Subject: Delivery robot for our hotel fleet

We rent service robots to hotels and want a new delivery robot. It takes a meal or parcel from the desk to a room, rides the lift by itself, and opens a locked compartment once the guest has confirmed on a touch screen. We need 2,000 a year. They move from hotel to hotel and get hard use: trolleys hit them, children push them, and staff wipe them down wet.

It should carry 10 kg, and a box measuring 200 mm each way must go in. Seated guests must reach it, so the opening has to lie between 500 and 1,000 mm above the floor. The closing door may press on a hand with 50 N at most. Half a litre spilt inside must stay in the compartment.

To share lifts with people it may be 560 mm across and 1.1 m tall. Two people carry it, so 55 kg empty is the limit. We want 1.5 m/s and four hours on a charge. Loaded, it climbs ramps of 1 in 10 and crosses lift sills with a 30 mm gap or a 10 mm step, even at a crawl. From full speed on the level it stops within 0.8 m. After an emergency stop it stays put, also on a ramp. A 50 N push at 900 mm height must not topple it.

It charges itself on the docks we already have: two flat sprung electrodes, one above the other, centred 100 and 130 mm above the floor, giving 29.2 V and 4 A. One technician should be able to change a battery or a wheel on site with hand tools. It will be assessed to ISO 13482.

This is a mid-priced product: hotels compare the rent with a porter's hours, so cost counts, but breakdowns cost us more. The maker builds service robots. It has machining, welding, press, sheet and coating shops, and the usual suppliers of castings, mouldings, extrusions, springs, electronics and cable sets.

**Design reasoning**

**What the corridor asks**

Loaded, the robot weighs 47 + 10 = 57 kg, or 559 N. These cases size it:

- Ramp of 1 in 10: 56 N of slope and about 11 N of rolling drag.
- Stop from 1.5 m/s within 0.8 m.
- Lift sill: 30 mm gap, 10 mm step.
- Push of 50 N at 900 mm, worst when empty (461 N).

The body is round, 500 mm across and 970 high, and turns on the spot. The door is on one side, and the screen on top tilts toward it. The scanner and charging contacts are on the other, which leads in travel. The robot turns round to serve the guest.

**Choices weighed**

| Choice | Option | At the brief's limits | Result |
|---|---|---|---|
| Running gear | Rigid middle wheels, four castors | A 10 mm step under the castors lifts the driven wheels off the floor | Loses |
| | Wheels sprung one by one | A side push lifts two castors at 211 N × 64 / 900 = 15 N, and the robot leans over on its springs | Loses |
| | Both wheels on one sprung frame | (211 × 64 + 250 × 190) / 900 = 68 N | Chosen |
| Access | Hinged door | A 240 mm leaf stands 240 mm out, beyond the 560 mm footprint | Loses |
| | Hatch on top | Rim near 970 mm, compartment floor at 540; takes the screen's place | Loses |
| | Door that sinks into the tower | Nothing stands out; needs 260 mm of travel | Chosen |

**Keeping the tyres pressed down**

Two 6.5 inch hub motors leave the middle free for the battery. The ramp needs 67 N × 0.0825 m / 2 = 2.8 N m each, against 5 N m rated.

The motors' axles are clamped in two 12.7 mm steel arms, joined by a welded 25.4 × 3 tube. The arms pivot 160 mm ahead of the axle and 52 mm above the floor. Two 1.4 N/mm springs, compressed 49 mm, and the frame's own weight put about 125 N on each tyre. The wheels travel 15 mm each way to rubber stops.

If a side push puts all 250 N on one wheel, the tube carries 125 N × 160 mm = 20 N m. That is about 9 MPa in shear and 0.14 degrees of twist.

The low, forward pivot matters in braking, which takes only 52/160 of its force off the tyres. Rated torque brakes with 2 × 5 / 0.0825 = 121 N. About 105 N stays on each tyre, so the two together grip with 126 N at a friction of 0.6. The stop takes 57 × 1.5² / (2 × 121) = 0.53 m.

The castors have 50 mm wheels and stand as far out as the skirt lets them swivel. Larger wheels would climb better, but in a base of this width would have to stand further in and weaken the resistance to a push.

**A door that hides in its own wall**

The door is a hollow box. Its curved back is the compartment's front wall, so only thin things can slip behind the sill. It rides on two 12 mm profile rails on a steel mast that stands inside the sunk door.

A worm gearmotor drives a toothed belt. It gives 0.65 N m / 11.5 mm = 57 N, and the driver limits this to 40 N. At 100 mm/s the door opens in 2.6 s. The worm locks it, so there is no latch. A safety edge on the roof, the motor's encoder and its current each reverse the door.

The opening runs from 620 to 848 mm above the floor and is about 237 mm wide. The liner is one tub whose front lip stands 78 mm above its floor.

**Seeing, and being hit**

The 270 degree scanner looks through a 14 mm slot, which leaves it 250 degrees. Two stair sensors share the slot. From 293 mm up, dipped 22 degrees, they meet the floor 293 / tan 22° = 725 mm away, some 700 mm before the castors. Depth cameras look both ways.

The leading half of the skirt floats on four rubber mounts and works two switches.

**Power and wiring**

The dock's 29.2 V suits eight lithium iron phosphate cells. The pack is 25.6 V × 20 Ah = 512 Wh, which gives 4.7 h at 110 W. It lies between the wheels, with AWG12 leads to a 20 A fuse.

Motor leads rise in slack loops through deck grommets. The trunk to the head is tied along a side frame's rear lip, beside the compartment. The leads of the skirt's button, socket and lamp, and of the buttons on the roof, part at plugs.

**Pieces and how they are made**

At 2,000 a year, moulds suit the curved covers, because bosses, ribs and lugs come with them. The walls are mostly 3 mm, with 1 degree of draft on the main openings. The sheet parts come in many shapes, so they are cut by laser and bent without tools of their own. Inner bend radii equal the thickness.

| Pieces | Material | Process |
|---|---|---|
| Shells, skirts, lid, liner, door back, port cover | ABS | Injection moulding |
| Door, light ring, side strips, crescent window | PC | Injection moulding |
| Jambs | PVC | Extruded, sawn, drilled |
| Bottom plate, castor bridges (4.76 mm); deck, mast, battery tray, contact bracket (3.04 mm) | Steel S235 | Laser, bent where needed |
| Tower frames, rack, shelf, roof, head plate, door carrier, button panel, scanner mount, battery angles and strap (1.9 mm) | Steel DC01 | Laser and bend |
| Scanner floor and ceiling (1.9 mm) | Aluminium 5052-H32 | Laser and bend |
| Swing arms, torque tube | Steel S235 | Arms milled, tube sawn, welded |
| Axle caps | Steel S235 | Cut and drilled |
| Posts, spring guides, pivot pins | Steel 11SMnPb30 | Turned |
| Pivot blocks, belt block, skids | Aluminium 6061-T6 | Sawn bar, machined |
| Charging contacts | Brass C360, nickel plated | Turned |
| Contact block | Acetal | Laser |
| Springs | Spring steel | Coiled |
| Pads, cushions, gasket | EPDM, foam | Die cut |
| Circuit boards | FR4 | Assembled boards |

Motors, castors, rails, belt, battery, drive, computer, router, sensors, display and buttons are bought.

**Building and opening it**

1. Bottom plate, battery strap, swing frame, castor bridges, posts, springs and deck.
2. Drive, power board and scanner.
3. Side frames, rack, door drive, shelf, liner, roof and door.
4. Battery from below, then skirts, skids, light ring, scanner floor and ceiling, and front shell.
5. Head, and last the rear shell.

The rear shell comes off first in service, with four screws. Behind it, slots in the frames let a driver reach the front shell's screws. A wheel drops out downward once its two cap screws are out and its lead is unplugged at the drive.

**Check against the brief**

The model still has the 50 mm castor wheels, the narrower base and the unstiffened bottom plate, and does not yet have the wheel brakes called for below.

- Size: met, about 501 mm across over the sensors and 970 high, of 560 and 1,100 allowed.
- Mass: met as drawn, 47 kg. The brakes, larger castors, wider base and stronger bottom plate called for below must share the 8 kg left; to be weighed.
- Payload of 10 kg: to be tested on the shelf and liner.
- 200 mm box: met; the opening is 228 mm high and about 237 wide, and the liner leaves a box 200 mm wide over 220 mm of depth.
- Reach: met, 620 to 848 mm, within 500 to 1,000.
- Door force: 40 N by the driver's limit; to be tested on a hand.
- Lock: the worm holds the door; how hard a pull it, the belt and the clamp withstand has to be worked out and tested.
- Spill: half a litre stands about 8 mm deep behind the 78 mm lip. The sealed liner screws are to be tested.
- Speed: met by calculation, 1.5 m/s on the level. That takes 1.5 / 0.0825 = 18 rad/s, and the motors' 150 W at 5 N m allow 30. On ramps the controller must hold it to 1 m/s.
- Running time: 4.7 h by calculation with a new battery, but without wheel brakes; to be tested. Four hours leave 512 / 4 − 110 = 18 W to keep them open.
- Ramp: met on dry floors, 2.8 of 5 N m, and 67 of the 186 N that the tyres can push with at a friction of 0.6.
- Gap of 30 mm: to be tested. The leading castors trail inward and so carry 309 × 189/332 = 176 N if the weight is centred. They need 176 × 15/20 = 132 N, which is a little over rated torque but well under peak. The tyres can push with about 186 N at a friction of 0.6.
- Step of 10 mm: missed at a crawl. It needs 176 × 20/15 = 235 N. With a run-up, to be tested. Castor wheels of 75 mm would need 176 × 25.5/27.5 = 163 N, which the tyres can push, so they must be fitted before release, in a base widened within the 560 mm allowed. Their room to swivel beside the tube, pivots and skids, the skids' own place and height, the climb at the new weight, and the driven wheels' own climb, which takes a friction of 39.4 / 72.5 = 0.54 at the step's edge, must still be checked.
- Stop within 0.8 m: 0.53 m plus reaction; to be tested. Down the ramp only 121 − 56 = 65 N is left to brake it, and from 1.5 m/s that would take 57 × 1.5² / (2 × 65) = 0.99 m. The controller must therefore limit speed on ramps to 1 m/s, which takes 0.44 m; that limit isn't in the model yet.
- Staying put after an emergency stop: met on the level if nobody pushes it, missed on a ramp. There is no friction brake, and the shorted windings only drag, so it creeps. Before release, both hub motors need spring-closed brakes that hold well over 56 N × 0.0825 m / 2 = 2.3 N m each; keeping them open costs running time. The release button must open them too, so that a stopped robot can be pushed off someone. The drive gets only 5 W while that button is held, so how the brakes are fed then, and which hub motor has room for them, has to be worked out.
- 50 N push: to be tested. Fore and aft, two castors lift at 211 × 143 / 900 = 34 N, so it rocks first. With the centre of mass taken as 300 mm up, the castors alone would hold it at 11 degrees of lean against only 461 × 88 / 911 = 45 N. There a skid under the base's leading or trailing edge touches down and raises this to 461 × 161 / 911 = 81 N. At that limit the whole weight stands on one skid. It twists the two 34 mm strips of bottom plate between the battery's opening and the castor wells with 461 / 2 × 121 mm = 28 N m each, about 120 MPa in shear. S235 yields near 135 MPa, so a hard shove may bend the plate. Before release it must be made thicker or stiffened there, and then tested. The skids stand 14 mm above the floor. That clears the 10 mm step, and the foot of a ramp, which rises (224 − 143) / 10 = 8 mm under them before the castors reach it.
- Dock: heights met, 100 and 130 mm. The contacts' faces lie about 4 mm behind the skirt's outside, so the electrodes' reach is to be tested.
- Service: hand tools suffice, but the 47 kg robot must be laid down or lifted. Missed for one person without a lifting aid. A hand-cranked stand that lifts it by the bottom plate must therefore come with the fleet. It has still to be designed, and the buyer must be asked whether it suits. It must lift at least 150 mm, as a wheel needs 165 − 24 = 141 mm to come out under the skirt.
- Knocks, wet wiping and riding the lift: to be tested.
- ISO 13482: to be tested; the risk assessment it rests on isn't shown yet.
- 2,000 a year: the processes suit it.
- Cost: not costed.

design.py (build123d, millimetres) builds the pieces and their assembly, and ends with product, the parts list, where each made piece names the folder of its shop programs. Its other words: bodies: what moves as one, the first standing still; joins: how the copies of a body hold; joints: a tree, each at 0 in the pose drawn; holds_by: the pair that keeps a setting, or hand, or load; stops: copies that meet at the end of a range; couples: gears, screws, belts and cables; rolls: how it runs on the floor; springs: their two ends; order: each copy with the way it comes from, and how far; show: about six seconds of the product at work; along: threaded on before the wire is fixed; carries: the load of its use; yearly: how many are made in a year; spec: the ratings, loads, sizes and flows of such a product; drives: what moves each axis; tools: tool points with their payload; harnesses: wires and cables with their ends, holds and runs, cut to length. Part 1 of 4:

FILE: design.py
"""Hotel delivery robot: a round base on a sprung frame with two hub motors and on four castors, and a tower with one compartment behind a sinking door.
The door faces -y; the scanner and the charging contacts face +y, the way it travels."""

import math
from functools import cache

from build123d import *


def mirrored(points):
    """Each point, and its twin at -x."""
    return [(side * p[0], *p[1:]) for side in SIDES for p in points]


def corners(w, h, x=0, y=0):
    return [(x + i * w / 2, y + j * h / 2) for i in SIDES for j in SIDES]


# ---- Covers
WALL = 3
SEAM = 0.5
DRAFT = 1
FAR = 1200  # reach of cutting bodies
SIDES = (1, -1)
UP, DOWN, FRONT, BACK, RIGHT, LEFT = (0, 0, 1), (0, 0, -1), (0, -1, 0), (0, 1, 0), (1, 0, 0), (-1, 0, 0)
SKIRT_ROWS = [(233, 24), (243, 50), (248.5, 90), (250, 135), (249, 170), (247, 200)]  # radius, height
RING_Z, RING_TOP = 200, 224
RING_R, RING_TOP_R, RING_INNER_R = 247, 243, 226
JACKET_ROWS = [(204, 246, 247), (284, 232, 228), (364, 224, 217), (444, 220, 210), (524, 217, 206),
               (604, 215.5, 204), (684, 214.5, 202.5), (764, 214, 202), (844, 213.5, 201.5), (924, 213, 201)]  # height, half width, half depth
NECK_R = 202  # the shield panel and the band under the lid
NAPE_ROWS = [(690, 196), (745, 196), (800, 196.5), (855, 200), (910, 209.5), (965, 225)]  # height, half depth: the back leans out under the lid's peak
# The jacket's bevelled edge from the chin round to the nape: bearing from the door's middle and height on the neck, then on the jacket
NECKLINE = [(0, 392, 0, 345), (16, 412, 18.5, 369), (28, 465, 31.5, 433), (37, 538, 40.5, 522), (43.5, 625, 46, 618), (46.3, 720, 48.3, 718),
            (47.5, 795, 49.5, 792), (52, 836, 53.5, 828), (62, 854, 62.7, 845), (76, 867, 76.2, 857), (90, 873, 90, 863), (104, 873, 104, 863),
            (118, 870, 117.6, 861), (130, 852, 128.8, 845), (137, 815, 135.3, 811), (146, 775, 144.6, 769), (161, 748, 160.4, 740), (180, 740, 180, 731)]
SILL_Z = 620
DOORWAY = [(SILL_Z, 42), (670, 43.5), (720, 44.5), (790, 45.2), (840, 45.2), (900, 44.3)]  # height, half angle
CRESCENT_W, CRESCENT_TIP_Z, CRESCENT_TOP_Z, CRESCENT_LOW_Z, PANE_FLANGE, PANE_Y = 142, 456, 452, 410, 1.45, -180
STRIP_W, STRIP_L, STRIP_Z, STRIP_PROUD, STRIP_BACK_X = 36, 360, 575, 1.5, 205
SCAN_Z, SLOT_H, SLOT_END_Y = 270, 14, 22  # the slot leaves the scanner 250 of its 270 degrees
DOOR_R, DOOR_LOW_Z, DOOR_TOP_Z, DOOR_INNER_R, DOOR_ROLL_R, DOOR_BROW, DOOR_HALF = 196, 562, 880, 122, 36, 8, 48
DOOR_CORNER, DOOR_GAP, BACK_WALL, BACK_LOW_Z = 26, 2.5, 2.5, 604  # the door is a hollow box whose back is the front wall of the compartment
LID_Z, LID_SLOPE = 900, 8.5  # the plane of the lid's seam
LID_H, LID_RAKE = 27, 4.5  # the top over that plane
LID_PEAK = 218
LID_ROUND, PEAK_ROUND, LIP_ROUND = 15, 36, 13
NOTCH_R, NOTCH_HALF, NOTCH_CORNER = 128, 44.6, 24
BEZEL_W, BEZEL_L, BEZEL_Y, BEZEL_H, BEZEL_R = 212, 158, 74, 38.5, 16
SCREEN_W, SCREEN_L, SCREEN_Y = 172, 114, 81  # 8 inch
MIC_Y, MIC_R = -68, 37
SPEAKER_X, SPEAKER_Y = 142, 48
PORT_W, PORT_L, PORT_Z, PORT_FLANGE = 16, 86, 122, 5  # the dark insert in the skirt's right seam
POWER_BEARING, JACK_BEARING, PILOT_BEARING, BUTTON_Z = 84, 68, 76, 180
SONAR_Z, RANGER_Z = 155, 82
LEAD_SONAR_BEARING, LEAD_SONAR_Z = 20, 110
BUMP = 2  # the leading skirt floats on rubber mounts and gives way so far
HATCH_W, HATCH_H, HATCH_R, HATCH_Z, HATCH_Y = 90, 54, 8, 892, 176  # recess for the leading camera
STOP_X, STOP_D, RELEASE_WELL = -74, 40, 26  # the stop's mushroom stands wholly outside the shell, and the release button lies sunk on the other side

# ---- Stock and fasteners
PLATE, THICK, THIN = 4.76, 3.04, 1.9  # sheet; the inner bend radius is one thickness
CLEAR = {3: 3.4, 4: 4.5, 5: 5.5, 6: 6.6}
PITCH = {3: 0.5, 4: 0.7, 5: 0.8, 6: 1}
CLINCH = {3: (4.2, 6.3, 1.5), 4: (5.4, 7.9, 2), 6: (8.7, 11, 4)}  # shank, body, height
PILOT = {2.9: 2.3, 3.5: 2.8, 4.2: 3.3}
DOOR_PILOT = 3  # polycarbonate takes a wider pilot than ABS
BOARD_T, BOARD_R = 1.6, 3
SQUEEZED = 2 / 3  # what is left of a foam's thickness

# ---- Base
CASTOR_H, CASTOR_D, CASTOR_TRAIL, CASTOR_HOLES, CASTOR_WELL = 70, 50, 23, 48, 102
CASTOR_X, CASTOR_Y = 64, 166  # the castors resist pitch, as far out as the skirt lets them swivel; the swing frame resists roll on the wheels' track
PIVOT_BLOCK_W, PIVOT_BLOCK_L, PIVOT_BLOCK_H, PIVOT_BLOCK_HOLES = 15.875, 44.45, 34.925, 30
FLOOR_TOP = CASTOR_H - PIVOT_BLOCK_H
FLOOR_Z, FLOOR_R = FLOOR_TOP - PLATE, 226
DECK_Z, DECK_R = 196, 241
DECK_UNDER = DECK_Z - THICK
POST_D, POST_L, POSTS = 15.875, DECK_UNDER - FLOOR_TOP, corners(370, 210)
BRIDGE_TOP, BRIDGE_NEAR_Y, BRIDGE_R = CASTOR_H + PLATE, 131, 236
# The skids end 14 above the floor: a ramp's foot rises 8 under them before the castors climb it, and a step 10
SKID_W, SKID_H, SKID_YS, SKID_STEP, SKID_SINK, SKID_SCREWS = 25.4, 15.875, (106, 224), (209, 7), 5, [(0, 118), (0, 198)]
TRACK, WHEEL_D, WHEEL_W = 380, 165, 45  # 6.5 inch hub motor
AXLE_Z, AXLE_D, AXLE_SLOT, AXLE_FLATS, AXLE_END_X, BOOT_L = WHEEL_D / 2, 16, 16.1, 14, 128, 6
# The pivot lies low and far ahead: braking takes only a third of its force off the tyres
ARM_X, ARM_T, ARM_PIVOT_Y, PIVOT_Z, ARM_EYE_R, ARM_SLOT, ARM_TOP = 141, 12.7, 160, 52, 13, 13.5, 108
ARM_UNDER = AXLE_Z + AXLE_FLATS / 2 - ARM_SLOT
TUBE_D, TUBE_WALL, TUBE_AT, TUBE_L = 25.4, 3, (102, 61), 2 * ARM_X - ARM_T
SWING = 5.4  # degrees each way: 15 at the wheels
CAP_SCREW_Y, CAP_L, CAP_T = 16, 50, ARM_T  # the cap stands clear of the arm, so its screws squeeze the axle
PIN_D, PIN_PLAY, PIN_L, PIN_HEAD_D, PIN_HEAD_H, BUSH_D, BUSH_PRESS, BUSH_FLANGE, END_PLAY = 10, 0.04, 35, 14, 3, 12, 0.04, 1, 0.25
BRIDGE_HALF = ARM_X - ARM_T / 2 - BUSH_FLANGE - END_PLAY
PIVOT_BLOCKS = corners(2 * BRIDGE_HALF - PIVOT_BLOCK_W, 2 * ARM_PIVOT_Y)
BRIDGE_SCREWS = corners(2 * BRIDGE_HALF - PIVOT_BLOCK_W, PIVOT_BLOCK_HOLES, 0, ARM_PIVOT_Y)
PIN_X = ARM_X + ARM_T / 2 + END_PLAY
GROOVE_D, GROOVE_W, GROOVE_AT = 8, 1.1, PIN_X - BRIDGE_HALF + PIVOT_BLOCK_W
SPRING_Y, SPRING_D, SPRING_WIRE, SPRING_COILS, SPRING_FREE = -55, 22, 2.2, 22, 170
TAIL_ZS, TONGUE_W, TONGUE_H, SEAT_D, SEAT_T = (60, 69), 11, 10, 30, 3
SPRING_Z = TAIL_ZS[1] + SEAT_T
SPRING_L = DECK_UNDER - SPRING_Z
BUFFER_D, BUFFER_H, DROOP_H, DROOP_Y, DROOP_PAD_Z = 15, 10, 20, 37, 67.4
GUIDE_D, GUIDE_L, GUIDES = 14.287, 83.3, mirrored([(ARM_X, SPRING_Y + 1.2)])
BLIND = {6: (16, 21), 4: (12, 16), 3: (8, 11)}  # depth of thread and of drill
BATTERY_W, BATTERY_L, BATTERY_H, PAD_T = 160, 160, 130, 3
BATTERY_Z, BATTERY_PLAY, ANGLE_SCREWS, TRAY_SCREWS = FLOOR_Z + PAD_T, 1, corners(192, 60), corners(184, 106)
STRAP_W, STRAP_SCREWS, CUSHION_T, CUSHION_L, CUSHION_Y = 50, corners(28, 194), 6, 30, 60
STRAP_Z = BATTERY_Z + BATTERY_H + CUSHION_T * SQUEEZED
PLUG_W, PLUG_L, PLUG_DEEP, PLUG_EARS = 10, 32, 10, 28  # the battery plugs in as it is lifted into its bay
CONTACT_ZS, CONTACT_D, BLOCK_W, BLOCK_H, BLOCK_T, BLOCK_Y, BLOCK_Z = (100, 130), 20, 56, 62, 6, 235, 115  # the contacts lie behind the bumper's travel
BLOCK_SCREWS, CONTACT_FEET = corners(42, 44), mirrored([(16, 172)])
CONTACT_H, STEM_D, STEM_L, STEM_FLAT, STEM_HOLE = 5, 10, 5.5, 4, (6.6, 8.4)
DROP_EARS, DROP_SPOTS = 17, mirrored([(30, 211)])
BOBBIN_D, BOBBIN_H, BOBBINS = 15, 15, mirrored([(165, 140)])  # 7 N/mm each in shear: 20 N trips a switch
SWITCH_R, SWITCH_BEARING, SWITCH_HOLES = 229, 28, mirrored([(11, 0)])
LUG_T, LUG_D = 3.5, 11
UPPER_LUGS, LOWER_LUGS = [(235, a) for a in (-58, -20, 20, 58)], [(217, a) for a in (-54, 0, 54)]  # radius, bearing
RING_TABS = [(217, a) for a in (-72, -30, 30, 72)]
LIGHT_Z, LIGHT_H, LIGHT_HALF = 211, 10, 84
DECK_GROMMETS = mirrored([(100, 6), (100, -76)]) + [(-100, 70)]
FAN_W, FAN_H, FAN_AT = 60, 15, (112, 138)
FAN_SCREWS = corners(50, 50, *FAN_AT)
SCANNER_Y, SCANNER_Z, SCANNER_HOLES, SCANNER_FEET = 182, 223, 40, mirrored([(52, 182)])
HOOD_STAND, HOOD_GAP, HOOD_POSTS = 65, 15, mirrored([(68, 131), (200, 46)])  # floor and ceiling shut the scanner's slot off from the electrics
HOOD_Z = DECK_Z + HOOD_STAND
CEILING_Z = HOOD_Z + THIN + HOOD_GAP
HOOD_CORNER, HOOD_SWEEP, HOOD_WALL_L, HOOD_RIM_Y, HOOD_R, CEILING_R = (40, 140), 33, 222, -4, 232, 229
# Two beams leave the slot and meet the floor 850 ahead, outside the wheels' tracks and 700 before the castors; a stop from 1.5 m/s takes 550
STAIR_AT, STAIR_DIP, STAIR_SPLAY, STAIR_TAB_W, STAIR_TAB_L, STAIR_HOLE_AT, STAIR_WINDOW = (112, 126), 22, 10, 20, 27, 16, 55
DRIVE_W, DRIVE_L, DRIVE_H, DRIVE_Y = 150, 97, 31, 62
DRIVE_SCREWS = corners(140, 70, 0, DRIVE_Y)
POWER_W, POWER_L, POWER_Y, STAND_H = 160, 106, -43, 10
POWER_HOLES = [(k * (POWER_W / 2 - 5), side * (POWER_L / 2 - 5)) for k in (1, 0, -1) for side in SIDES]

# ---- Tower
FRAME_X, FRAME_YS, FRAME_LIP_X, FRAME_TOP = 145, (-105, 45), 168, 864
FRAME_FEET = [(130, y) for y in (-82, -30, 22)]
SHELF_Z, ROOF_Z, FRAME_BACK_Y, FLANGE = 537, 862, 176, 22
SHELF_SCREW_YS, FLANGE_HOLE, SHELF_FLANGE_Y = (-88, 32), 14, 115  # the flanges carry the shelf's overhang
ROOF_SCREW_YS, HEAD_SCREW_YS = (-88, -60), (10, 32)
SHELL_BOSS_X, SHELL_BOSS_ZS = 161, (480, 690)
WELLS = mirrored([(60, SHELF_Z - FLANGE_HOLE), (60, ROOF_Z - FLANGE_HOLE)])
WELL_R, WELL_WALL = 6, 2.5
FRONT_RIB_ZS, REAR_RIB_ZS = (320, 785), (360, 825)
TIE_ZS = (262, 420, 550, 670, 800)
RACK_Y, RACK_ZS, RACK_SCREW_ZS = -30, (292, 512), (310, 494)
COMPUTER_W, COMPUTER_L, COMPUTER_H, COMPUTER_AT = 130, 110, 46, (-60, 385)
COMPUTER_SCREWS = corners(COMPUTER_W + 12, 80, *COMPUTER_AT)
ROUTER_W, ROUTER_L, ROUTER_H, ROUTER_AT = 84, 56, 24, (82, 476)
ROUTER_SCREWS = [(ROUTER_AT[0] + side * (ROUTER_W / 2 + 5), ROUTER_AT[1] + side * 20) for side in SIDES]
CONTROL_W, CONTROL_L, CONTROL_AT = 110, 120, (79, 368)
CONTROL_HOLES = corners(CONTROL_W - 10, CONTROL_L - 10)
RACK_GROMMETS = [(-105, 486), (5, 462)]
CABIN_LAMP_Y, CABIN_LAMP_X = -10, 60
LINER_W, LINER_L, LINER_H, LINER_Y = 245, 280, 320, 24  # inside, at half height and in the middle
LINER_SETBACK, TRAY_SETBACK = 7, 5.5  # the liner's floor, and the edges of shelf and roof, follow the door's back at these distances
MOUTH_Y, MOUTH_Z = -80, 618
LINER_SCREWS = corners(170, 180, 0, LINER_Y)
EDGE_W, EDGE_ZS, EDGE_HALF = 8, (848, 865, 882), 117
LAMP_W, LAMP_L, LAMP_PITCH, LAMPS, LAMP_HOLES, LAMP_STAND = 24, 328, 28, 12, (-140, 0, 140), 50
LAMP_X = FRAME_X + THIN + LAMP_STAND
CAMERA_W, CAMERA_H, CAMERA_L, CAMERA_SCREW_X, CAMERA_AT = 76, 24, 24, 22.5, (-8, 432)
CAMERA_SCREWS = [(CAMERA_AT[0] + side * CAMERA_SCREW_X, CAMERA_AT[1]) for side in SIDES]
CAMERA_DIP, CAMERA_BEND_Z, CAMERA_TAB_L, CAMERA_HOLE_AT = 35, 919, 29, 16  # the leading camera sees the floor from 450 before the skirt
PANEL_HALF, HATCH_FEET = 90, mirrored([(40, 142)])
DISPLAY_W, DISPLAY_L, DISPLAY_H, GASKET_T = 192, 130, 24, 3
HEAD_Z = BEZEL_H - WALL - GASKET_T * SQUEEZED - DISPLAY_H  # top of the head plate, over the lid's seam
VESA = 75
HEAD_BOSSES, DISPLAY_SCREWS = mirrored([(116, -32), (113, 118)]), corners(VESA, VESA, 0, SCREEN_Y)
MIC_Z, MIC_BOSSES = 9, [(19, MIC_Y - 11), (-19, MIC_Y - 11), (0, MIC_Y + 22)]
SPEAKER_Z, SPEAKER_EARS = 14, 52

# ---- Door drive
STROKE = 260
MAST_Y, MAST_HALF, MAST_TOP, MAST_FEET = -135, 120, 562, [(-100, -118), (-50, -118), (100, -118)]
MAST_BACK = MAST_Y + THICK
WING_TOP, WING_SCREWS = 335, mirrored([(158, 245), (158, 322)])  # the mast stands inside the sinking door, and is tied to the frames below it
RAIL_X, RAIL_L, RAIL_PITCH, RAIL_HOLES, CARRIAGE_H, CARRIAGE_L, CARRIAGE_Z = 101, 300, 25, 12, 13, 34.7, 516  # miniature 12
RAIL_Z, RAIL_END = CARRIAGE_Z - STROKE / 2, 8
RAIL_SCREW_ZS = [RAIL_Z - RAIL_L / 2 + RAIL_END + k * RAIL_PITCH for k in range(0, RAIL_HOLES, 2)]
CARRIAGE_HOLES = corners(20, 15)
RAIL_W, DOWEL_D = 12, 3
RAIL_DOWELS = corners(2 * RAIL_X - RAIL_W - DOWEL_D, 240, 0, RAIL_Z)  # reamed in one jig; each rail is pushed against two
END_STOP_X = 89  # beside the rail, which runs on past the stopped carriage
END_STOPS = mirrored([(END_STOP_X, RAIL_Z + side * (STROKE + CARRIAGE_L + BUFFER_D) / 2) for side in SIDES])
BELT_X, BELT_W, BELT_PITCH, BELT_TEETH, PULLEY_TEETH, MOTOR_Z = 58, 9, 3, 237, 24, 226  # HTD 3M
PULLEY_R = PULLEY_TEETH * BELT_PITCH / math.tau
BELT_SPAN = (BELT_TEETH - PULLEY_TEETH) * BELT_PITCH / 2
BELT_BACK, BELT_LAND, BELT_Y = 0.8, 0.38, MAST_Y - 14.5
IDLER_Z = MOTOR_Z + BELT_SPAN
MOTOR_SCREWS = corners(30, 48, BELT_X, MOTOR_Z + 11)
CARRIER_Y, CARRIER_RISE, CARRIER_HALF, CARRIER_STEP_X, CARRIER_ZS = MAST_Y - CARRIAGE_H, 16, 117, 77, (500, 606)
DOOR_BOSSES = mirrored([(107, 570), (107, 597)])
CLAMP_W, CLAMP_L, CLAMP_H = 12.7, 25.4, 30
CLAMP_X = BELT_X - PULLEY_R - BELT_BACK
SENSOR_X, SENSOR_SCREW_XS = -86, (-74, -64)
SENSOR_LEAD = 8.5  # a sensor finds the carriage's steel just before the buffer, and the door creeps on from there
SENSOR_ZS, MAST_GROMMETS = (CARRIAGE_Z + SENSOR_LEAD, CARRIAGE_Z - STROKE - SENSOR_LEAD), [(-10, 308), (-36, 272)]
CLAMP_SCREWS, CLAMP_FIXING_ZS = corners(15, 10), (-11, 11)  # two screws on each side of the belt
CLAMP_Y = CARRIER_Y - CARRIER_RISE + CLAMP_L / 2
JAMB_Z, JAMB_L, JAMB_T = MOUTH_Z + 0.5, 241, 2
JAMB_SECTION = [(118.7, -70), (118.7, -103.5), (147.5, -129.4), (148.8, -127.9), (125.6, -107), (166.5, -107), (166.5, -105), (123.3, -105), (120.7, -102.6), (120.7, -70)]
JAMB_HOLES = (SHELL_BOSS_ZS[1] - JAMB_Z, JAMB_Z + JAMB_L - SHELL_BOSS_ZS[1])

# ---- Sockets of the boards, with their nets from pin 1 on
LINK_POWER = ("MOTOR", "GND", "+12VB", "VIN")
LINK_SIGNALS = ("STOP_A", "STOP_B", "READY", "ENABLE", "BUS_V", "VOLTS", "DOCK_V", "OFF", "BUTTON", "DROP1", "DROP2", "SONAR1", "RANGE", "SONAR2", "SONAR3", "BUMP")
CAN_BUS, RING_NETS, LAMP_NETS = ("CANH", "CANL", "GND"), ("+12VL", "RED", "GREEN", "BLUE"), ("+12VL", "SIDE")
BUTTON_NETS = ("STOP_A", "STOP_B", "+12VL", "RUN", "STOP_A", "MOTOR")
POWER_PLUGS = {"J1": ("XT60", ("GND", "PACK")), "J2": ("XT60 socket", ("GND", "BUS")), "J3": ("VH", ("DOCK", "GND")), "J4": ("XH", ("JACK", "GND", "PUSH", "GND", "+12VS", "GND")),
               "J5": ("VH", ("+12VA", "GND", None)), "J6": ("XH", ("+12VS", "GND")), "J7": ("PH", ("+12VS", "GND")), "J8": ("VH", LINK_POWER), "J9": ("XH", LINK_SIGNALS),
               "J10": ("PH", ("+5V", "SONAR2", "GND", "+5V", "SONAR3", "GND", "BUMP", "CHAIN", "CHAIN", "GND")),
               "J11": ("PH", ("+5V", "DROP1", "GND", "+5V", "DROP2", "GND", "+5V", "SONAR1", "GND", "+5V", "RANGE", "GND"))}
CONTROL_PLUGS = {"J1": ("VH", LINK_POWER), "J2": ("XH", LINK_SIGNALS), "J3": ("XH", (*CAN_BUS, "RUN")), "J4": ("XH", CAN_BUS),
                 "J5": ("XH", ("DOOR_A", "DOOR_B", "+12VL", "PULSE", "GND", "+12VL", "SHUT", "GND", "+12VL", "OPEN", "GND")), "J6": ("XH", ("+12VB", "GND")),
                 "J7": ("XH", ("+12VB", "GND", *BUTTON_NETS, "+12VL", "CABIN", "EDGE", "GND")),
                 "J8": ("XH", RING_NETS), "J9": ("PH", LAMP_NETS), "J10": ("PH", LAMP_NETS), "J11": ("PH", ("+12VL", "STAIR1", "GND")), "J12": ("PH", ("+12VL", "STAIR2", "GND"))}
LAMP_PLUGS, LAMP_PLUG_Y = {"J1": ("PH", LAMP_NETS)}, -112

# ---- Sockets of the bought units: kind, mouth and way out in the unit's frame
MOUTHS = {"XT60": (16, 8.6), "Mini-Fit 2x5": (22.6, 10), "RJ45": (14, 13.4), "USB-A": (16.4, 8.4), "USB-C": (12.4, 7), "JST VH 2": (8.4, 9),
          "JST XH 2": (7.8, 6.2), "JST XH 3": (10.2, 6.2), "JST XH 4": (12.7, 6.2), "JST PH 2": (6.2, 5), "JST PH 4": (10.2, 5)}
PORTS = {
    "Servo drive": {"supply": ("XT60", (-28, -40, DRIVE_H), UP), "bus": ("JST XH 4", (22, -40, DRIVE_H), UP), "pack": ("JST XH 3", (-36, 40, DRIVE_H), UP),
                    "right": ("Mini-Fit 2x5", (55, 10, DRIVE_H), UP, BACK), "left": ("Mini-Fit 2x5", (-55, 10, DRIVE_H), UP, BACK)},
    "Scanner": {"supply": ("JST XH 2", (12, -25, 15), FRONT), "net": ("RJ45", (-7, -25, 15), FRONT)},
    "Computer": {"supply": ("JST VH 2", (40, COMPUTER_L / 2, 20), BACK), "scanner": ("RJ45", (10, COMPUTER_L / 2, 20), BACK), "bus": ("JST XH 3", (COMPUTER_W / 2, 0, 28), RIGHT),
                 "router": ("RJ45", (32, -COMPUTER_L / 2, 14), FRONT), "camera 1": ("USB-A", (-45, -COMPUTER_L / 2, 26), FRONT), "camera 2": ("USB-A", (-20, -COMPUTER_L / 2, 26), FRONT)},
    "Router": {"supply": ("JST XH 2", (-22, 14, ROUTER_H), UP), "computer": ("RJ45", (-ROUTER_W / 2, -16, 12), LEFT), "display": ("RJ45", (28, 14, ROUTER_H), UP)},
    "Depth camera": {"data": ("USB-C", (-10, -CAMERA_H / 2, -17), FRONT)},
    "Cabin lamp": {"supply": ("JST PH 2", (40, 8, 3.5), BACK)},
    "Display": {"supply": ("JST XH 2", (72, 4, 0), DOWN), "net": ("RJ45", (66, 28, 0), DOWN), "microphones": ("JST PH 4", (-62, -20, 0), DOWN),
                "right": ("JST PH 2", (82, -38, 0), DOWN), "left": ("JST PH 2", (-82, -38, 0), DOWN)},
}
TIE_MOUNTS = {  # what carries it, its place, the way it faces and the way of the bundle
    "dock": ("Deck-1", (45, 75, DECK_UNDER), DOWN, FRONT), "battery": ("Deck-1", (52, -20, DECK_UNDER), DOWN, FRONT),
    "panel": ("Deck-1", (75, -118, DECK_UNDER), DOWN, BACK), "sensors": ("Deck-1", (-50, -100, DECK_UNDER), DOWN, LEFT),
    "fan": ("Deck-1", (88, 62, DECK_Z), UP, FRONT), "scanner": ("Servo drive-1", (0, 101, DECK_Z + DRIVE_H), UP, FRONT),
    "door": ("Rack-1", (20, RACK_Y - THIN, 390), FRONT, UP), "shut": ("Door mast-1", (-60, MAST_Y, 465), FRONT, DOWN),
    "open": ("Door mast-1", (-52, MAST_Y, 330), FRONT, DOWN), "data": ("Door mast-1", (-18, MAST_Y, 362), FRONT, DOWN),
    "shelf left": ("Shelf-1", (-100, 75, SHELF_Z - THIN), DOWN, RIGHT), "shelf": ("Shelf-1", (-20, 75, SHELF_Z - THIN), DOWN, RIGHT),
    "roof right": ("Roof-1", (105, 62, ROOF_Z), UP, LEFT), "roof left": ("Roof-1", (-90, 66, ROOF_Z), UP, RIGHT),
    "roof": ("Roof-1", (15, 56, ROOF_Z), UP, LEFT), "camera": ("Rack-1", (-72, RACK_Y - THIN, 436), FRONT, LEFT),
    "gauge": ("Deck-1", (-55, 50, DECK_UNDER), DOWN, LEFT), "bumper": ("Deck-1", (-50, 114, DECK_UNDER), DOWN, RIGHT),
}

LID = Location((0, 0, LID_Z), (LID_SLOPE, 0, 0))
BELOW = (Align.CENTER, Align.CENTER, Align.MAX)
ABOVE = (Align.CENTER, Align.CENTER, Align.MIN)


# ==== Helpers

def tan(degrees):
    return math.tan(math.radians(degrees))


def polar(r, bearing, z=0):
    """A point at a bearing from the door's middle, positive toward +x."""
    return Vector(r * math.sin(math.radians(bearing)), -r * math.cos(math.radians(bearing)), z)


def facing(at, way, across=None):
    """A place whose z points the given way."""
    way = Vector(way).normalized()
    return Location(Plane(at, across or (Vector(1, 0, 0) if abs(way.X) < 1e-6 else Vector(0, 0, 1).cross(way)), way))


def front_plane(y):
    """Sketches on it read x, z; it faces the door side."""
    return Plane.XZ.offset(-y)


def beyond(plane):
    """All that lies on the side to which the plane faces."""
    with BuildPart() as space:
        with BuildSketch(plane):
            Rectangle(2 * FAR, 2 * FAR)
        extrude(amount=FAR)
    return space.part


def boss(place, d, bore, length):
    """A drafted screw boss, from its seat at the place toward the wall."""
    with BuildPart() as tube:
        with Locations(place):
            Cone(d / 2, d / 2 + length * tan(0.6), length, align=ABOVE)
            add(turned((0, 0), (bore / 2, 0), (bore / 2, 1.5 * bore), (bore / 2 - (length - 1.5 * bore) * tan(0.6), length), (0, length)), mode=Mode.SUBTRACT)
    return tube.part


def folded(points, t, axis, start, end):
    """Sheet bent along its middle line, from start to end of an axis. The points read y, z across "X"; x, z across "Y"; x, y across "Z"."""
    line = [Vector(p) for p in points]
    ways = [(b - a).normalized() for a, b in zip(line, line[1:])]
    lefts = [Vector(-way.Y, way.X) * (t / 2) for way in ways]
    shifts = [lefts[0], *[(a + b) / (1 + a.dot(b) / a.dot(a)) for a, b in zip(lefts, lefts[1:])], lefts[-1]]
    with BuildSketch() as section:
        with BuildLine():
            Polyline(*[p + s for p, s in zip(line, shifts)], *[p - s for p, s in zip(line, shifts)][::-1], close=True)
        make_face()
        for k in range(1, len(line) - 1):
            inward = shifts[k] * math.copysign(1, ways[k - 1].cross(ways[k]).Z)
            for corner, radius in ((line[k] + inward, t), (line[k] - inward, 2 * t)):
                fillet(section.vertices().sort_by_distance(corner)[0], radius)
    plane, way = {"X": (Plane.YZ.offset(start), (1, 0, 0)), "Y": (front_plane(start), (0, 1, 0)), "Z": (Plane.XY.offset(start), (0, 0, 1))}[axis]
    with BuildPart() as sheet:
        extrude(plane * section.sketch.face(), end - start, dir=way)
    return sheet.part


def pierced(axis, start, end, *groups):
    """Cutters from start to end of an axis. Each group is a diameter, or width, height and corner radius, with its centres."""
    plane, way = {"X": (Plane.YZ.offset(start), (1, 0, 0)), "Y": (front_plane(start), (0, 1, 0)), "Z": (Plane.XY.offset(start), (0, 0, 1))}[axis]
    with BuildPart() as cutters:
        with BuildSketch(plane):
            for size, centres in groups:
                with Locations(*[tuple(c)[:2] for c in centres]):
                    if isinstance(size, tuple):
                        RectangleRounded(*size)
                    else:
                        Circle(size / 2)
        extrude(amount=end - start, dir=way)
    return cutters.part


def turned(*points):
    """A round body from its half section, as radius and height."""
    with BuildPart() as body:
        with BuildSketch(Plane.XZ):
            with BuildLine():
                Polyline(*points, close=True)
            make_face()
        revolve(axis=Axis.Z)
    return body.part


def both_halves(spots):
    """Places by radius and bearing, on the door side and turned to the back."""
    return [polar(r, bearing + turn) for turn in (0, 180) for r, bearing in spots]


def tab_place(bend, along):
    """A place on the side of a tab that faces its window, with its z pointing away from the sheet."""
    return Rot(bend, 0, 0) * Location((0, along, -THIN / 2), (180, 0, 0))


def tab(bend, width, length, hole, spots):
    """It leaves a sheet's middle plane at the origin, toward +y, and is bent up. spots: its holes, across and along."""
    with BuildPart() as lanced:
        tip = polar(length, 90 + bend)
        add(folded([(-5, 0), (0, 0), (tip.X, tip.Y)], THIN, "X", -width / 2, width / 2))
        with Locations(*[tab_place(bend, along) * Pos(across, 0) for across, along in spots]):
            Cylinder(hole / 2, 3 * THIN, mode=Mode.SUBTRACT)
    return lanced.part


def tab_window(width, length):
    """What is cut away round a tab, with the reliefs of its bend."""
    return Pos(-width / 2 - 4, -3, -THIN) * Solid.make_box(width + 8, length + 3, 2 * THIN)


def door_plan(grow):
    """The door as seen from above, open toward the outside."""
    apex = Vector(0, grow / math.sin(math.radians(DOOR_HALF)))
    with BuildSketch() as plan:
        Polygon(*[(p.X, p.Y) for p in (apex, apex + polar(400, -DOOR_HALF), apex + polar(400, DOOR_HALF))], align=None)
        Circle(DOOR_INNER_R - grow, mode=Mode.SUBTRACT)
        fillet(plan.vertices().group_by(Axis.Y)[-1], DOOR_CORNER + grow)
    return plan.sketch.face()


# ==== Covers: each is its outer form less the room inside, and the room is shaped round bosses and ribs

@cache
def jacket_form(inset):
    with BuildPart() as jacket:
        for z, half_w, half_d in JACKET_ROWS:
            with BuildSketch(Plane.XY.offset(z)):
                add(oval(half_w - inset, half_d - inset, half_d - inset))
        loft()
    return jacket.part


def on_jacket(bearing, z):
    low, high = next(pair for pair in zip(JACKET_ROWS, JACKET_ROWS[1:]) if z <= pair[1][0])
    half_w, half_d = (a + (b - a) * (z - low[0]) / (high[0] - low[0]) for a, b in zip(low[1:], high[1:]))
    way = polar(1, bearing)
    return polar(1 / math.hypot(way.X / half_w, way.Y / half_d), bearing, z)


def neckline_form(inset, rear):
    """A wall round one half of the tower, whose wavy top is the bevel of chin, shoulders and nape."""
    rows = NECKLINE + [(-a, b, -c, d) for a, b, c, d in NECKLINE[-2:0:-1]]
    rows = rows if rear else rows[len(rows) // 2:] + rows[:len(rows) // 2]
    rows = [r for r in rows if (abs(r[0]) > 70 if rear else abs(r[0]) < 110)]
    inner = [polar(NECK_R if abs(a) <= 90 else NECK_R - (NECK_R - NAPE_ROWS[0][1]) * polar(1, a).Y ** 2, a, z) for a, z, _, _ in rows]
    outer = [on_jacket(a, z) for _, _, a, z in rows]
    outside, inside = [], []
    for k, (p, q) in enumerate(zip(inner, outer)):
        sunk = (inner[min(k + 1, len(rows) - 1)] - inner[max(k - 1, 0)]).cross(q - p).normalized() * inset
        past = (q - p).normalized() * (6 + (q - p).length / 4)
        outside.append(q + past + sunk)
        inside.append(p - past + sunk)
    rails = [[polar(340, r[2], 180) for r in rows], outside, inside, [polar(120, r[0], 180) for r in rows]]
    rails = [Edge.make_spline(rail, parameters=list(range(len(rows)))) for rail in rails]
    sides = [Face.make_surface_from_curves(a, b) for a, b in zip(rails, rails[1:] + rails[:1])]
    ends = [Face.make_surface_from_curves(Edge.make_line(rails[0] @ t, rails[1] @ t), Edge.make_line(rails[3] @ t, rails[2] @ t)) for t in (0, 1)]
    return Solid(Shell(sides + ends))


@cache
def tower_form(inset, rear):
    half = beyond(-front_plane(-20) if rear else front_plane(20))
    with BuildPart() as tower:
        add(jacket_form(inset), rotation=(0, 0, 0 if rear else 180))
        add(half, mode=Mode.INTERSECT)
        add(neckline_form(inset, rear), mode=Mode.INTERSECT)
        if rear:
            for z, half_d in NAPE_ROWS:
                with BuildSketch(Plane.XY.offset(z)):
                    add(oval(NECK_R - inset, half_d - inset, half_d - inset))
            loft()
            with Locations((0, 0, JACKET_ROWS[0][0])):
                Cylinder(NAPE_ROWS[0][1] - inset - 2, NAPE_ROWS[1][0] - JACKET_ROWS[0][0], align=ABOVE)
        else:
            with Locations((0, 0, JACKET_ROWS[0][0])):
                Cylinder(NECK_R - inset, NAPE_ROWS[-1][0] - JACKET_ROWS[0][0], rotation=(0, 0, 90), align=ABOVE)
        split(bisect_by=front_plane(-12 if rear else 12), keep=Keep.BOTTOM if rear else Keep.TOP)
    return tower.part


def oval(half_w, front, back):
    """A smooth egg: half ellipses to the front and to the back."""
    points = [(half_w * p.X, (back if p.Y > 0 else front) * p.Y) for p in (polar(1, a) for a in range(0, 360, 15))]
    return Face(Wire(Edge.make_spline([Vector(p) for p in points], periodic=True, parameters=list(range(len(points) + 1)))))


def crescent_radius(z):
    sag = CRESCENT_TIP_Z - z
    return CRESCENT_W ** 2 / (8 * sag) + sag / 2


def crescent(grow=0):
    """Between two arcs through its tips."""
    with BuildSketch() as smile:
        for z, more, mode in ((CRESCENT_LOW_Z, grow, Mode.ADD), (CRESCENT_TOP_Z, -grow, Mode.SUBTRACT)):
            r = crescent_radius(z)
            with Locations((0, z + r)):
                Circle(r + more, mode=mode)
        fillet(smile.vertices(), 1.5 + grow)
    return smile.sketch.face()


def seam_features(rear):
    """The open side of a shell with the notches for the side strips, and the ribs whose tongues reach into the other shell."""
    way = 1 if rear else -1
    with BuildPart() as space:
        add(beyond(Plane((0, way * SEAM / 2, 0), (1, 0, 0), (0, -way, 0))))
        for side in SIDES:
            with BuildSketch(Plane.YZ.offset(side * STRIP_BACK_X)):
                with Locations((0, STRIP_Z)):
                    SlotOverall(STRIP_L + 2 * SEAM, STRIP_W + 2 * SEAM, rotation=90)
            extrude(amount=side * 30)
    with BuildPart() as ribs:
        for z in REAR_RIB_ZS if rear else FRONT_RIB_ZS:
            wall_x = on_jacket(90, z).X - WALL
            for side in SIDES:
                with BuildSketch(Plane((side * (wall_x - 2), -way * 8, z), (1, 0, 0), (0, way, 0))):
                    Rectangle(10, 1.5)
                extrude(amount=72, taper=-0.6)
                with Locations((side * (wall_x + 3.8), way * (SEAM / 2 - 5), z)):
                    Box(10, 10, 10, mode=Mode.SUBTRACT)
    return space.part, ribs.part


@cache
def front_shell_forms():
    with BuildPart() as skin:
        add(tower_form(0, False))
        split(bisect_by=Plane.XY.offset(RING_TOP))
        split(bisect_by=Plane(LID).offset(-SEAM), keep=Keep.BOTTOM)
        for z, half in DOORWAY:
            with BuildSketch(Plane.XY.offset(z)):
                Polygon(*[(p.X, p.Y) for p in (polar(150, -half), polar(320, -half), polar(320, half), polar(150, half))], align=None)
        loft(ruled=True, mode=Mode.SUBTRACT)
        extrude(front_plane(PANE_Y) * crescent(), 40, taper=-DRAFT, mode=Mode.SUBTRACT)
    space, ribs = seam_features(False)
    with BuildPart() as room:
        add(tower_form(WALL, False))
        add(space)
        add(ribs, mode=Mode.SUBTRACT)
        for x, z in mirrored([(SHELL_BOSS_X, z) for z in SHELL_BOSS_ZS]):
            seat = FRAME_YS[0] - (JAMB_T if z > JAMB_Z else 0)  # the upper bosses clamp the jambs
            add(boss(facing((x, seat, z), (0, -1, 0)), 8.5, PILOT[4.2], 45), mode=Mode.SUBTRACT)
    return skin.part, room.part


@cache
def rear_shell_forms():
    def recesses(y, grow):
        with BuildSketch(Plane((0, y, HATCH_Z), RIGHT, BACK)) as mouths:
            RectangleRounded(HATCH_W + 2 * grow, HATCH_H + 2 * grow, HATCH_R + grow)
            for x, d in ((STOP_X, STOP_D + 1.5), (-STOP_X, RELEASE_WELL)):
                with Locations((x, 0)):
                    Circle(d / 2 + grow)
        return mouths.sketch

    with BuildPart() as skin:
        add(tower_form(0, True))
        split(bisect_by=Plane.XY.offset(RING_TOP))
        split(bisect_by=Plane(LID).offset(5), keep=Keep.BOTTOM)
        with BuildSketch(Plane.YZ) as slot:  # the scanner looks out here
            flare = SLOT_H / 2 + 240 * tan(0.6)
            with Locations((SLOT_END_Y, SCAN_Z)):
                Polygon((0, -SLOT_H / 2), (240, -flare), (240, flare), (0, SLOT_H / 2), align=None)
            fillet(slot.vertices().group_by(Axis.X)[0], 6)
        extrude(amount=RING_R, both=True, mode=Mode.SUBTRACT)
        extrude(recesses(HATCH_Y - 2, 0), 60, taper=-DRAFT, mode=Mode.SUBTRACT)
        for x, z in WELLS:  # screw wells
            with Locations(facing((x, FRAME_BACK_Y + WALL, z), (0, 1, 0))):
                Cone(WELL_R, WELL_R + 40 * tan(DRAFT), 40, align=ABOVE, mode=Mode.SUBTRACT)
                Cylinder(CLEAR[4] / 2, 2 * WALL, align=BELOW, mode=Mode.SUBTRACT)
    space, ribs = seam_features(True)
    with BuildPart() as room:
        add(tower_form(WALL, True))
        extrude(recesses(HATCH_Y, 2.5), 60, taper=-DRAFT, mode=Mode.SUBTRACT)
        for x, z in WELLS:
            with Locations(facing((x, FRAME_BACK_Y, z), (0, 1, 0))):
                Cone(WELL_R + WELL_WALL, WELL_R + WELL_WALL + 45 * tan(DRAFT), 45, align=ABOVE, mode=Mode.SUBTRACT)
        add(space)
        add(beyond(Plane(LID).offset(-SEAM)))
        add(ribs, mode=Mode.SUBTRACT)
    return skin.part, room.part


def skirt_line(inset=0):
    rows = [Vector(r, 0, z) for r, z in SKIRT_ROWS]
    line = Edge.make_spline(rows)
    ways = [line.tangent_at(p) for p in rows]
    return Edge.make_spline([p - Vector(inset / way.Z, 0, 0) for p, way in zip(rows, ways)])


def on_skirt(bearing, z):
    """A place on the skirt's outside, with its z pointing out."""
    line = skirt_line()
    point = line.distance_to_with_closest_points(Edge.make_line((0, 0, z), (FAR, 0, z)))[1]
    way = line.tangent_at(point)
    return Rot(0, 0, bearing - 90) * facing(point, (way.Z, 0, -way.X), Vector(0, 1, 0))


@cache
def skirt_form(inset):
    line = skirt_line(inset)
    low, high, past = line @ 0, line @ 1, Vector(0, 0, 5 if inset else 0)
    rim = [high, high + past, Vector(0, 0, high.Z) + past, Vector(0, 0, low.Z) - past, low - past, low]
    section = Face(Wire([line, *[Edge.make_line(p, q) for p, q in zip(rim, rim[1:]) if p != q]]))
    with BuildPart() as barrel:
        revolve(section.rotate(Axis.Z, 180), Axis.Z)
    return barrel.part


def port_form(grow):
    with BuildPart() as port:
        with BuildSketch(Plane.YZ.offset(RING_R - 10)):
            with Locations((0, PORT_Z)):
                SlotOverall(PORT_L + 2 * grow, PORT_W + 2 * grow, rotation=90)
        extrude(amount=20, taper=DRAFT)
    return port.part


def skirt_lugs(rear):
    """Each lug's seat, the y at which it bears, and its screw. The trailing half is screwed to the plates, the leading half to its rubber mounts."""
    if rear:
        return [(Location((x, -y, z), (0, roll, 0)), -BOBBIN_D / 2, 4) for z, roll in ((FLOOR_TOP + BOBBIN_H, 0), (DECK_UNDER - BOBBIN_H, 180)) for x, y in BOBBINS]
    rows = ((UPPER_LUGS, DECK_Z, DECK_R, 0, 3), (LOWER_LUGS, FLOOR_Z, FLOOR_R, 180, 4))
    return [(Location(at, (0, roll, 0)), -at.Y - math.sqrt(plate_r ** 2 - (abs(at.X) - LUG_D / 2) ** 2), screw)
            for lugs, z, plate_r, roll, screw in rows for at in (polar(*lug, z) for lug in lugs)]


def skirt_lug(rim):
    """A drafted tongue round a screw at the origin; its seat meets z = 0 at the rim of what carries it."""
    with BuildPart() as lug:
        with BuildSketch(Plane.XY.offset(-1)):
            Circle(LUG_D / 2)
            Trapezoid(LUG_D + 110 * tan(3), 55, 87, align=(Align.CENTER, Align.MAX))
        extrude(amount=LUG_T + 2)
        split(bisect_by=Plane(Location((0, rim, 0), (0.6, 0, 0))))
        split(bisect_by=Plane(Location((0, 0, LUG_T), (-0.6, 0, 0))), keep=Keep.BOTTOM)
    return lug.part


@cache
def skirt_forms(rear):
    """Both halves are drawn on the door side; the rear one is turned round."""
    turn, travel = (Rot(0, 0, 180), BUMP) if rear else (Rot(0, 0, 0), 0)
    with BuildPart() as skin:
        add(skirt_form(0))
        if rear:  # window for the charging contacts
            with BuildSketch(front_plane(-BLOCK_Y - 2)):
                with Locations((0, BLOCK_Z)):
                    RectangleRounded(BLOCK_W + 2, BLOCK_H + 2, 7)
            extrude(amount=20, taper=-DRAFT, mode=Mode.SUBTRACT)
    with BuildPart() as room:
        add(skirt_form(WALL))
        add(beyond(-front_plane(-SEAM / 2 - travel)))
        add(turn * Pos(0, travel) * port_form(0.2))
        for seat, rim, _ in skirt_lugs(rear):
            add(seat * skirt_lug(rim), mode=Mode.SUBTRACT)
    return skin.part, room.part


def skirt_holes(rear):
    """Drilled after moulding: place and diameter."""
    if rear:
        return [(seat * Rot(0, 180, 0), CLEAR[d]) for seat, _, d in skirt_lugs(rear)] + [(on_skirt(side * LEAD_SONAR_BEARING, LEAD_SONAR_Z), 12.2) for side in SIDES]
    fittings = ((POWER_BEARING, BUTTON_Z, 16.5), (JACK_BEARING, BUTTON_Z, 8.2), (PILOT_BEARING, BUTTON_Z, 8.2), (0, SONAR_Z, 12.2), (0, RANGER_Z, 8.2))
    return [(seat * Pos(0, 0, LUG_T), CLEAR[d]) for seat, _, d in skirt_lugs(rear)] + [(on_skirt(bearing, z), d) for bearing, z, d in fittings]


def moulding(forms, holes=()):
    skin, room = forms
    with BuildPart() as piece:
        add(skin)
        add(room, mode=Mode.SUBTRACT)
        for place, d in holes:
            with Locations(place * Pos(0, 0, 1)):
                Cylinder(d / 2, 5.5, align=BELOW, mode=Mode.SUBTRACT)
    return piece.part


def make_front_shell():
    return moulding(front_shell_forms())


def make_rear_shell():
    return moulding(rear_shell_forms())


def make_front_skirt():
    return moulding(skirt_forms(False), skirt_holes(False))


def make_rear_skirt():
    return moulding(skirt_forms(True), skirt_holes(True))


def port_cover_forms():
    with BuildPart() as skin:
        add(skirt_form(WALL) & port_form(PORT_FLANGE))
        split(bisect_by=front_plane(-1))  # the flange keeps clear of the floating half
        add(skirt_form(0) & port_form(0))
    return skin.part, skirt_form(WALL + 1.2)


def make_port_cover():
    return moulding(port_cover_forms())


def crescent_window_forms():
    def drum(r):
        return Solid.make_cylinder(r, FAR)

    with BuildPart() as pane:
        extrude(front_plane(PANE_Y) * crescent(), 40)
        add(drum(NECK_R), mode=Mode.INTERSECT)
    with BuildPart() as skin:  # the flange is bonded behind the shield panel
        extrude(front_plane(-175) * crescent(4), 40)
        add(drum(NECK_R - WALL), mode=Mode.INTERSECT)
        add(pane.part)
    return skin.part, drum(NECK_R - WALL - PANE_FLANGE)


def make_crescent_window():
    return moulding(crescent_window_forms())


def light_ring_forms():
    low, top = RING_Z + SEAM, RING_TOP - SEAM
    lean = (top - DECK_Z) * tan(DRAFT)
    with BuildPart() as skin:
        with BuildSketch(Plane.XZ):  # a lip on top backs the shells' lower edge against a kick
            Polygon((RING_INNER_R - lean, DECK_Z), (RING_R - 1, DECK_Z), (RING_R, low), (RING_TOP_R, top), (RING_TOP_R - 6.3, top), (RING_TOP_R - 7, top + 4),
                    (RING_TOP_R - 8.5, top + 4), (RING_TOP_R - 8.7, top), (RING_INNER_R, top), align=None)
        revolve(axis=Axis.Z)
        split(bisect_by=front_plane(-SEAM / 2))
        with BuildSketch(Plane.XY.offset(DECK_Z)):
            for r, bearing in RING_TABS:
                with Locations(Location(polar(r + 2.5, bearing), bearing)):
                    SlotCenterToCenter(5, LUG_D + 1, rotation=90)
                with Locations(polar(r, bearing)):
                    Circle(CLEAR[3] / 2, mode=Mode.SUBTRACT)
        extrude(amount=WALL)
        with BuildSketch(Plane.XY.offset(DECK_Z - 1)):  # way out for the lamp strip's lead
            with Locations(*mirrored([(RING_INNER_R - 1, 0)])):
                Rectangle(14, 36)
        extrude(amount=30, taper=-DRAFT, mode=Mode.SUBTRACT)
    with BuildPart() as room:
        with BuildSketch(Plane.XZ):
            Polygon((0, 0), (2 * RING_R, 0), (2 * RING_R, low), (RING_R - WALL, low), (RING_TOP_R - WALL + 0.5, top - WALL), (RING_INNER_R + WALL, top - WALL),
                    (RING_INNER_R + WALL - lean, DECK_Z), (0, DECK_Z), align=None)
        revolve(axis=Axis.Z)
    return skin.part, room.part


def make_light_ring():
    return moulding(light_ring_forms())


def lamp_places():
    return [(k - (LAMPS - 1) / 2) * LAMP_PITCH for k in range(LAMPS)]


def side_strip_forms():
    def bar(inset):
        with BuildPart() as form:
            with BuildSketch(Plane.YZ.offset(LAMP_X)):
                with Locations((0, STRIP_Z)):
                    SlotOverall(STRIP_L + 0.6 - 2 * inset, STRIP_W + 0.6 - 2 * inset, rotation=90)
            extrude(amount=35, taper=DRAFT)
            add(jacket_form(inset - STRIP_PROUD), mode=Mode.INTERSECT)
        return form.part

    with BuildPart() as skin:
        add(bar(0))
        with Locations(*[facing((STRIP_BACK_X + 2, 0, STRIP_Z + z), (1, 0, 0)) for z in lamp_places()]):
            Cylinder(2.5, 25, align=ABOVE, mode=Mode.SUBTRACT)
    with BuildPart() as room:
        add(bar(2.5))
        add(beyond(-Plane.YZ.offset(STRIP_BACK_X)))
        for z in LAMP_HOLES:
            add(boss(facing((LAMP_X + BOARD_T, 0, STRIP_Z + z), (1, 0, 0)), 8, 4, 30), mode=Mode.SUBTRACT)
    return skin.part, room.part


def make_side_strip():
    return moulding(side_strip_forms())


def dome(inset):
    top, r = DOOR_TOP_Z - inset, DOOR_R - inset
    with BuildPart() as form:
        with BuildSketch(Plane.XZ) as section:
            Polygon((0, DOOR_LOW_Z - 15 * inset), (r, DOOR_LOW_Z - 15 * inset), (r, top - (r - DOOR_INNER_R) * tan(DOOR_BROW)), (DOOR_INNER_R - 20, top + 20 * tan(DOOR_BROW)),
                    (0, top + 20 * tan(DOOR_BROW)), align=None)
            fillet(section.vertices().group_by(Axis.X)[-1].sort_by(Axis.Y)[-1], DOOR_ROLL_R - inset)
        revolve(axis=Axis.Z)
    return form.part


def door_forms():
    with BuildPart() as room:
        add(beyond(Plane.XY))
        extrude(door_plan(0), FAR, dir=UP, mode=Mode.SUBTRACT)
        add(dome(WALL))
        for x, z in DOOR_BOSSES:
            add(boss(facing((x, CARRIER_Y - THIN, z), (0, -1, 0)), 7.5, DOOR_PILOT, 17), mode=Mode.SUBTRACT)
    return dome(0), room.part


def make_door():
    return moulding(door_forms())


def door_back_forms():
    """It hangs plumb from the brow's edge and is bonded to brow and sides, so that nothing can get under the brow or into the door's shaft"""
    with BuildPart() as skin:
        extrude(Pos(0, 0, BACK_LOW_Z) * door_plan(0), FAR - BACK_LOW_Z, dir=UP)
    with BuildPart() as room:
        add(beyond(Plane.XY))
        add(dome(WALL), mode=Mode.SUBTRACT)
        extrude(door_plan(-BACK_WALL), FAR, dir=UP)
    return skin.part, room.part


def make_door_back():
    return moulding(door_back_forms())


def lid_form(inset):
    """In the lid's own frame: rim and notch roll over from the seam to the raked top."""
    with BuildSketch() as notch:
        Polygon((0, 0), *[(p.X, p.Y) for p in (polar(340, -NOTCH_HALF), polar(340, NOTCH_HALF))], align=None)
        Circle(NOTCH_R, mode=Mode.SUBTRACT)
        fillet(notch.vertices().group_by(Axis.Y)[-1], NOTCH_CORNER)
    rolls = [(math.sin(math.radians(a)) / math.sin(math.radians(80)), 1 - math.cos(math.radians(a)) + a / 800) for a in range(0, 81, 16)]

    def level(rise, past=0):
        return Plane(Location((0, 0, rise * (LID_H - inset) + past), (rise * LID_RAKE, 0, 0)))

    with BuildPart() as bezel:
        with BuildSketch(Plane.XY.offset(BEZEL_H - inset)):
            with Locations((0, BEZEL_Y)):
                RectangleRounded(BEZEL_W - inset, BEZEL_L - inset, BEZEL_R - inset / 2)
        extrude(amount=-15, taper=-35)
        fillet(bezel.faces().sort_by(Axis.Z)[-1].edges(), 5 - inset)
    with BuildPart() as form:
        for rise, roll in rolls:
            rim, peak = inset + (LID_ROUND - inset) * roll, inset + (PEAK_ROUND - inset) * roll
            with BuildSketch(level(rise)):
                add(oval(NECK_R - rim, NECK_R + 2 - rim, LID_PEAK - peak))
        loft()
        for rise, roll in rolls:
            with BuildSketch(level(rise, 0.5 * rise - 0.3)):
                add(notch.sketch)
                offset(amount=0.1 + inset + (LIP_ROUND - inset) * roll, kind=Kind.INTERSECTION)
        loft(mode=Mode.SUBTRACT)
        add(bezel.part)
    return form.part


def speaker_holes():
    """A field beside the bezel, cut off along the rim."""
    grid = [(SPEAKER_X + 6 * (i + j % 2 / 2), SPEAKER_Y + 6 * j) for i in range(-3, 5) for j in range(-8, 8)]
    return [(x, y) for x, y in grid if math.hypot(x - SPEAKER_X + 70, y - SPEAKER_Y + 22) < 92]


@cache
def lid_forms():
    with BuildPart() as skin:
        add(lid_form(0))
        with BuildSketch(Plane.XY.offset(12)):
            with Locations((0, SCREEN_Y)):
                RectangleRounded(SCREEN_W, SCREEN_L, 1.5)
            with Locations((0, MIC_Y)):
                Circle(1)
                with PolarLocations(MIC_R, 6, 30):
                    Circle(1)
            with Locations(*mirrored(speaker_holes())):
                Circle(0.75)
        extrude(amount=BEZEL_H, mode=Mode.SUBTRACT)
    seats = [(p, HEAD_Z, 7.5, 3.5) for p in HEAD_BOSSES] + [(p, MIC_Z, 6, 2.9) for p in MIC_BOSSES] + [(p, SPEAKER_Z, 6, 2.9) for p in speaker_screws()]
    with BuildPart() as room:
        add(lid_form(WALL))
        add(beyond(-Plane.XY))
        for (x, y), z, d, screw in seats:
            add(boss(Pos(x, y, z), d, PILOT[screw], 35), mode=Mode.SUBTRACT)
    return skin.part, room.part

def speaker_screws():
    return mirrored([(SPEAKER_X, SPEAKER_Y + side * SPEAKER_EARS) for side in SIDES])


def make_lid():
    return moulding(lid_forms())


def liner_forms():
    def tub(grow, height):
        narrow = LINER_H * tan(DRAFT)
        with BuildPart() as form:
            with BuildSketch(Plane.XY.offset(SHELF_Z + WALL - grow)) as floor:
                with Locations((0, LINER_Y + (LINER_L - narrow) / 2 + grow)):
                    Rectangle(LINER_W - narrow + 2 * grow, LINER_L + 30, align=(Align.CENTER, Align.MAX))
                fillet(floor.vertices().group_by(Axis.Y)[-1], 42 + grow)
                add(door_plan(LINER_SETBACK - grow), mode=Mode.SUBTRACT)
                fillet([v for v in floor.vertices() if v.Y < 0 and abs(v.X) > (LINER_W - narrow) / 2 - 0.1], 3.5 + grow)
            extrude(amount=height, taper=-DRAFT)
            fillet(form.faces().sort_by(Axis.Z)[0].edges(), 3 + grow)
        return form.part

    with BuildPart() as skin:
        add(tub(WALL, ROOF_Z - THIN - SHELF_Z))
        with Locations(*[(x, y, SHELF_Z) for x, y in LINER_SCREWS]):
            Cylinder(CLEAR[4] / 2, 3 * WALL, mode=Mode.SUBTRACT)
    with BuildPart() as room:
        add(tub(0, LINER_H + 5))
        add(beyond(Plane.XY.offset(ROOF_Z - THIN)))
        with BuildSketch(Plane.YZ):  # the mouth
            Polygon((-FAR, MOUTH_Z), (MOUTH_Y, MOUTH_Z), (MOUTH_Y + LINER_H * tan(DRAFT), MOUTH_Z + LINER_H), (-FAR, MOUTH_Z + LINER_H), align=None)
        extrude(amount=FAR / 2, both=True)
    return skin.part, room.part


def make_liner():
    return moulding(liner_forms())


# ==== Base; holes at a thread's diameter are tapped

def make_bottom_plate():
    with BuildPart() as plate:
        with BuildSketch(Plane.XY.offset(FLOOR_Z)) as outline:
            Circle(FLOOR_R)
            with Locations(*mirrored([(TRACK / 2 + 22, 0)])):  # with its cap off, a wheel comes out downward
                RectangleRounded(100, WHEEL_D + 7, 10, mode=Mode.SUBTRACT)
            with Locations(*mirrored([(ARM_X + 4, 0)])):
                RectangleRounded(50, 2 * CAP_SCREW_Y + 16, 6, mode=Mode.SUBTRACT)
            RectangleRounded(BATTERY_W + 2 * BATTERY_PLAY, BATTERY_L + 2 * BATTERY_PLAY, 6, mode=Mode.SUBTRACT)  # and so does the battery, on its tray
            with Locations(*corners(2 * CASTOR_X, 2 * CASTOR_Y + 80)):
                SlotCenterToCenter(80, CASTOR_WELL, rotation=90, mode=Mode.SUBTRACT)
            fillet([v for v in outline.vertices() if math.hypot(v.X, v.Y) > FLOOR_R - 1], 5)
        extrude(amount=PLATE)
        add(pierced("Z", FLOOR_Z, FLOOR_TOP, (CLEAR[6], POSTS), (CLEAR[4], BOBBINS), (6, [(x, side * y) for side in SIDES for x, y in BRIDGE_SCREWS + SKID_SCREWS]),
                    (4, ANGLE_SCREWS + TRAY_SCREWS + STRAP_SCREWS + mirrored([(ARM_X, DROOP_Y)]) + [polar(*lug) for lug in LOWER_LUGS])), mode=Mode.SUBTRACT)
    return plate.part


def castor_screws():
    return [p for side in SIDES for p in corners(CASTOR_HOLES, CASTOR_HOLES, side * CASTOR_X, CASTOR_Y)]


def switch_places():
    """Their plungers point out along y."""
    return [Rot(0, 0, -side * SWITCH_BEARING) * Pos(0, SWITCH_R, BRIDGE_TOP) for side in SIDES]


def switch_screws():
    return [(place * Pos(hole)).position for place in switch_places() for hole in SWITCH_HOLES]


def drop_screws():
    return [(x + side * DROP_EARS, y) for x, y in DROP_SPOTS for side in SIDES]


def make_castor_bridge():
    with BuildPart() as bridge:
        with BuildSketch(Plane.XY.offset(CASTOR_H)) as table:
            with Locations((0, BRIDGE_NEAR_Y)):
                Rectangle(2 * BRIDGE_HALF, BRIDGE_R, align=(Align.CENTER, Align.MIN))
            Circle(BRIDGE_R, mode=Mode.INTERSECT)
            fillet(table.vertices(), 3)
        extrude(amount=PLATE)
        add(pierced("Z", CASTOR_H, BRIDGE_TOP, (CLEAR[6], BRIDGE_SCREWS), (CLINCH[6][0], castor_screws()), (16, DROP_SPOTS),
                    (3, drop_screws() + switch_screws()), (CLINCH[4][0], CONTACT_FEET)), mode=Mode.SUBTRACT)
    return bridge.part


def make_deck():
    with BuildPart() as deck:
        with Locations((0, 0, DECK_Z)):
            Cylinder(DECK_R, THICK, align=BELOW)
        add(pierced("Z", DECK_UNDER, DECK_Z, (CLEAR[6], POSTS + GUIDES), (30, DECK_GROMMETS), (FAN_W - 4, [FAN_AT]),
                    (CLINCH[6][0], mirrored(FRAME_FEET) + MAST_FEET), (3, DRIVE_SCREWS + SCANNER_FEET + both_halves(RING_TABS) + [polar(*lug) for lug in UPPER_LUGS]),
                    (CLEAR[4], BOBBINS), (3, FAN_SCREWS + HOOD_POSTS + [(x, POWER_Y + y) for x, y in POWER_HOLES])), mode=Mode.SUBTRACT)
    return deck.part


def tapped_end(d, z, way):
    """The half section of a blind tapped hole in a face at z, from its mouth to the drill's point."""
    thread, drilled = BLIND[d]
    core = (d - PITCH[d]) / 2
    return [(r, z + way * depth) for r, depth in ((d / 2, 0), (d / 2, thread), (core, thread), (core, drilled), (0, drilled + core / tan(59)))]


def pillar(d, length, low_thread, top_thread):
    r = d / 2
    return turned(*tapped_end(low_thread, 0, 1)[::-1], (r - 0.5, 0), (r, 0.5), (r, length - 0.5), (r - 0.5, length), *tapped_end(top_thread, length, -1))
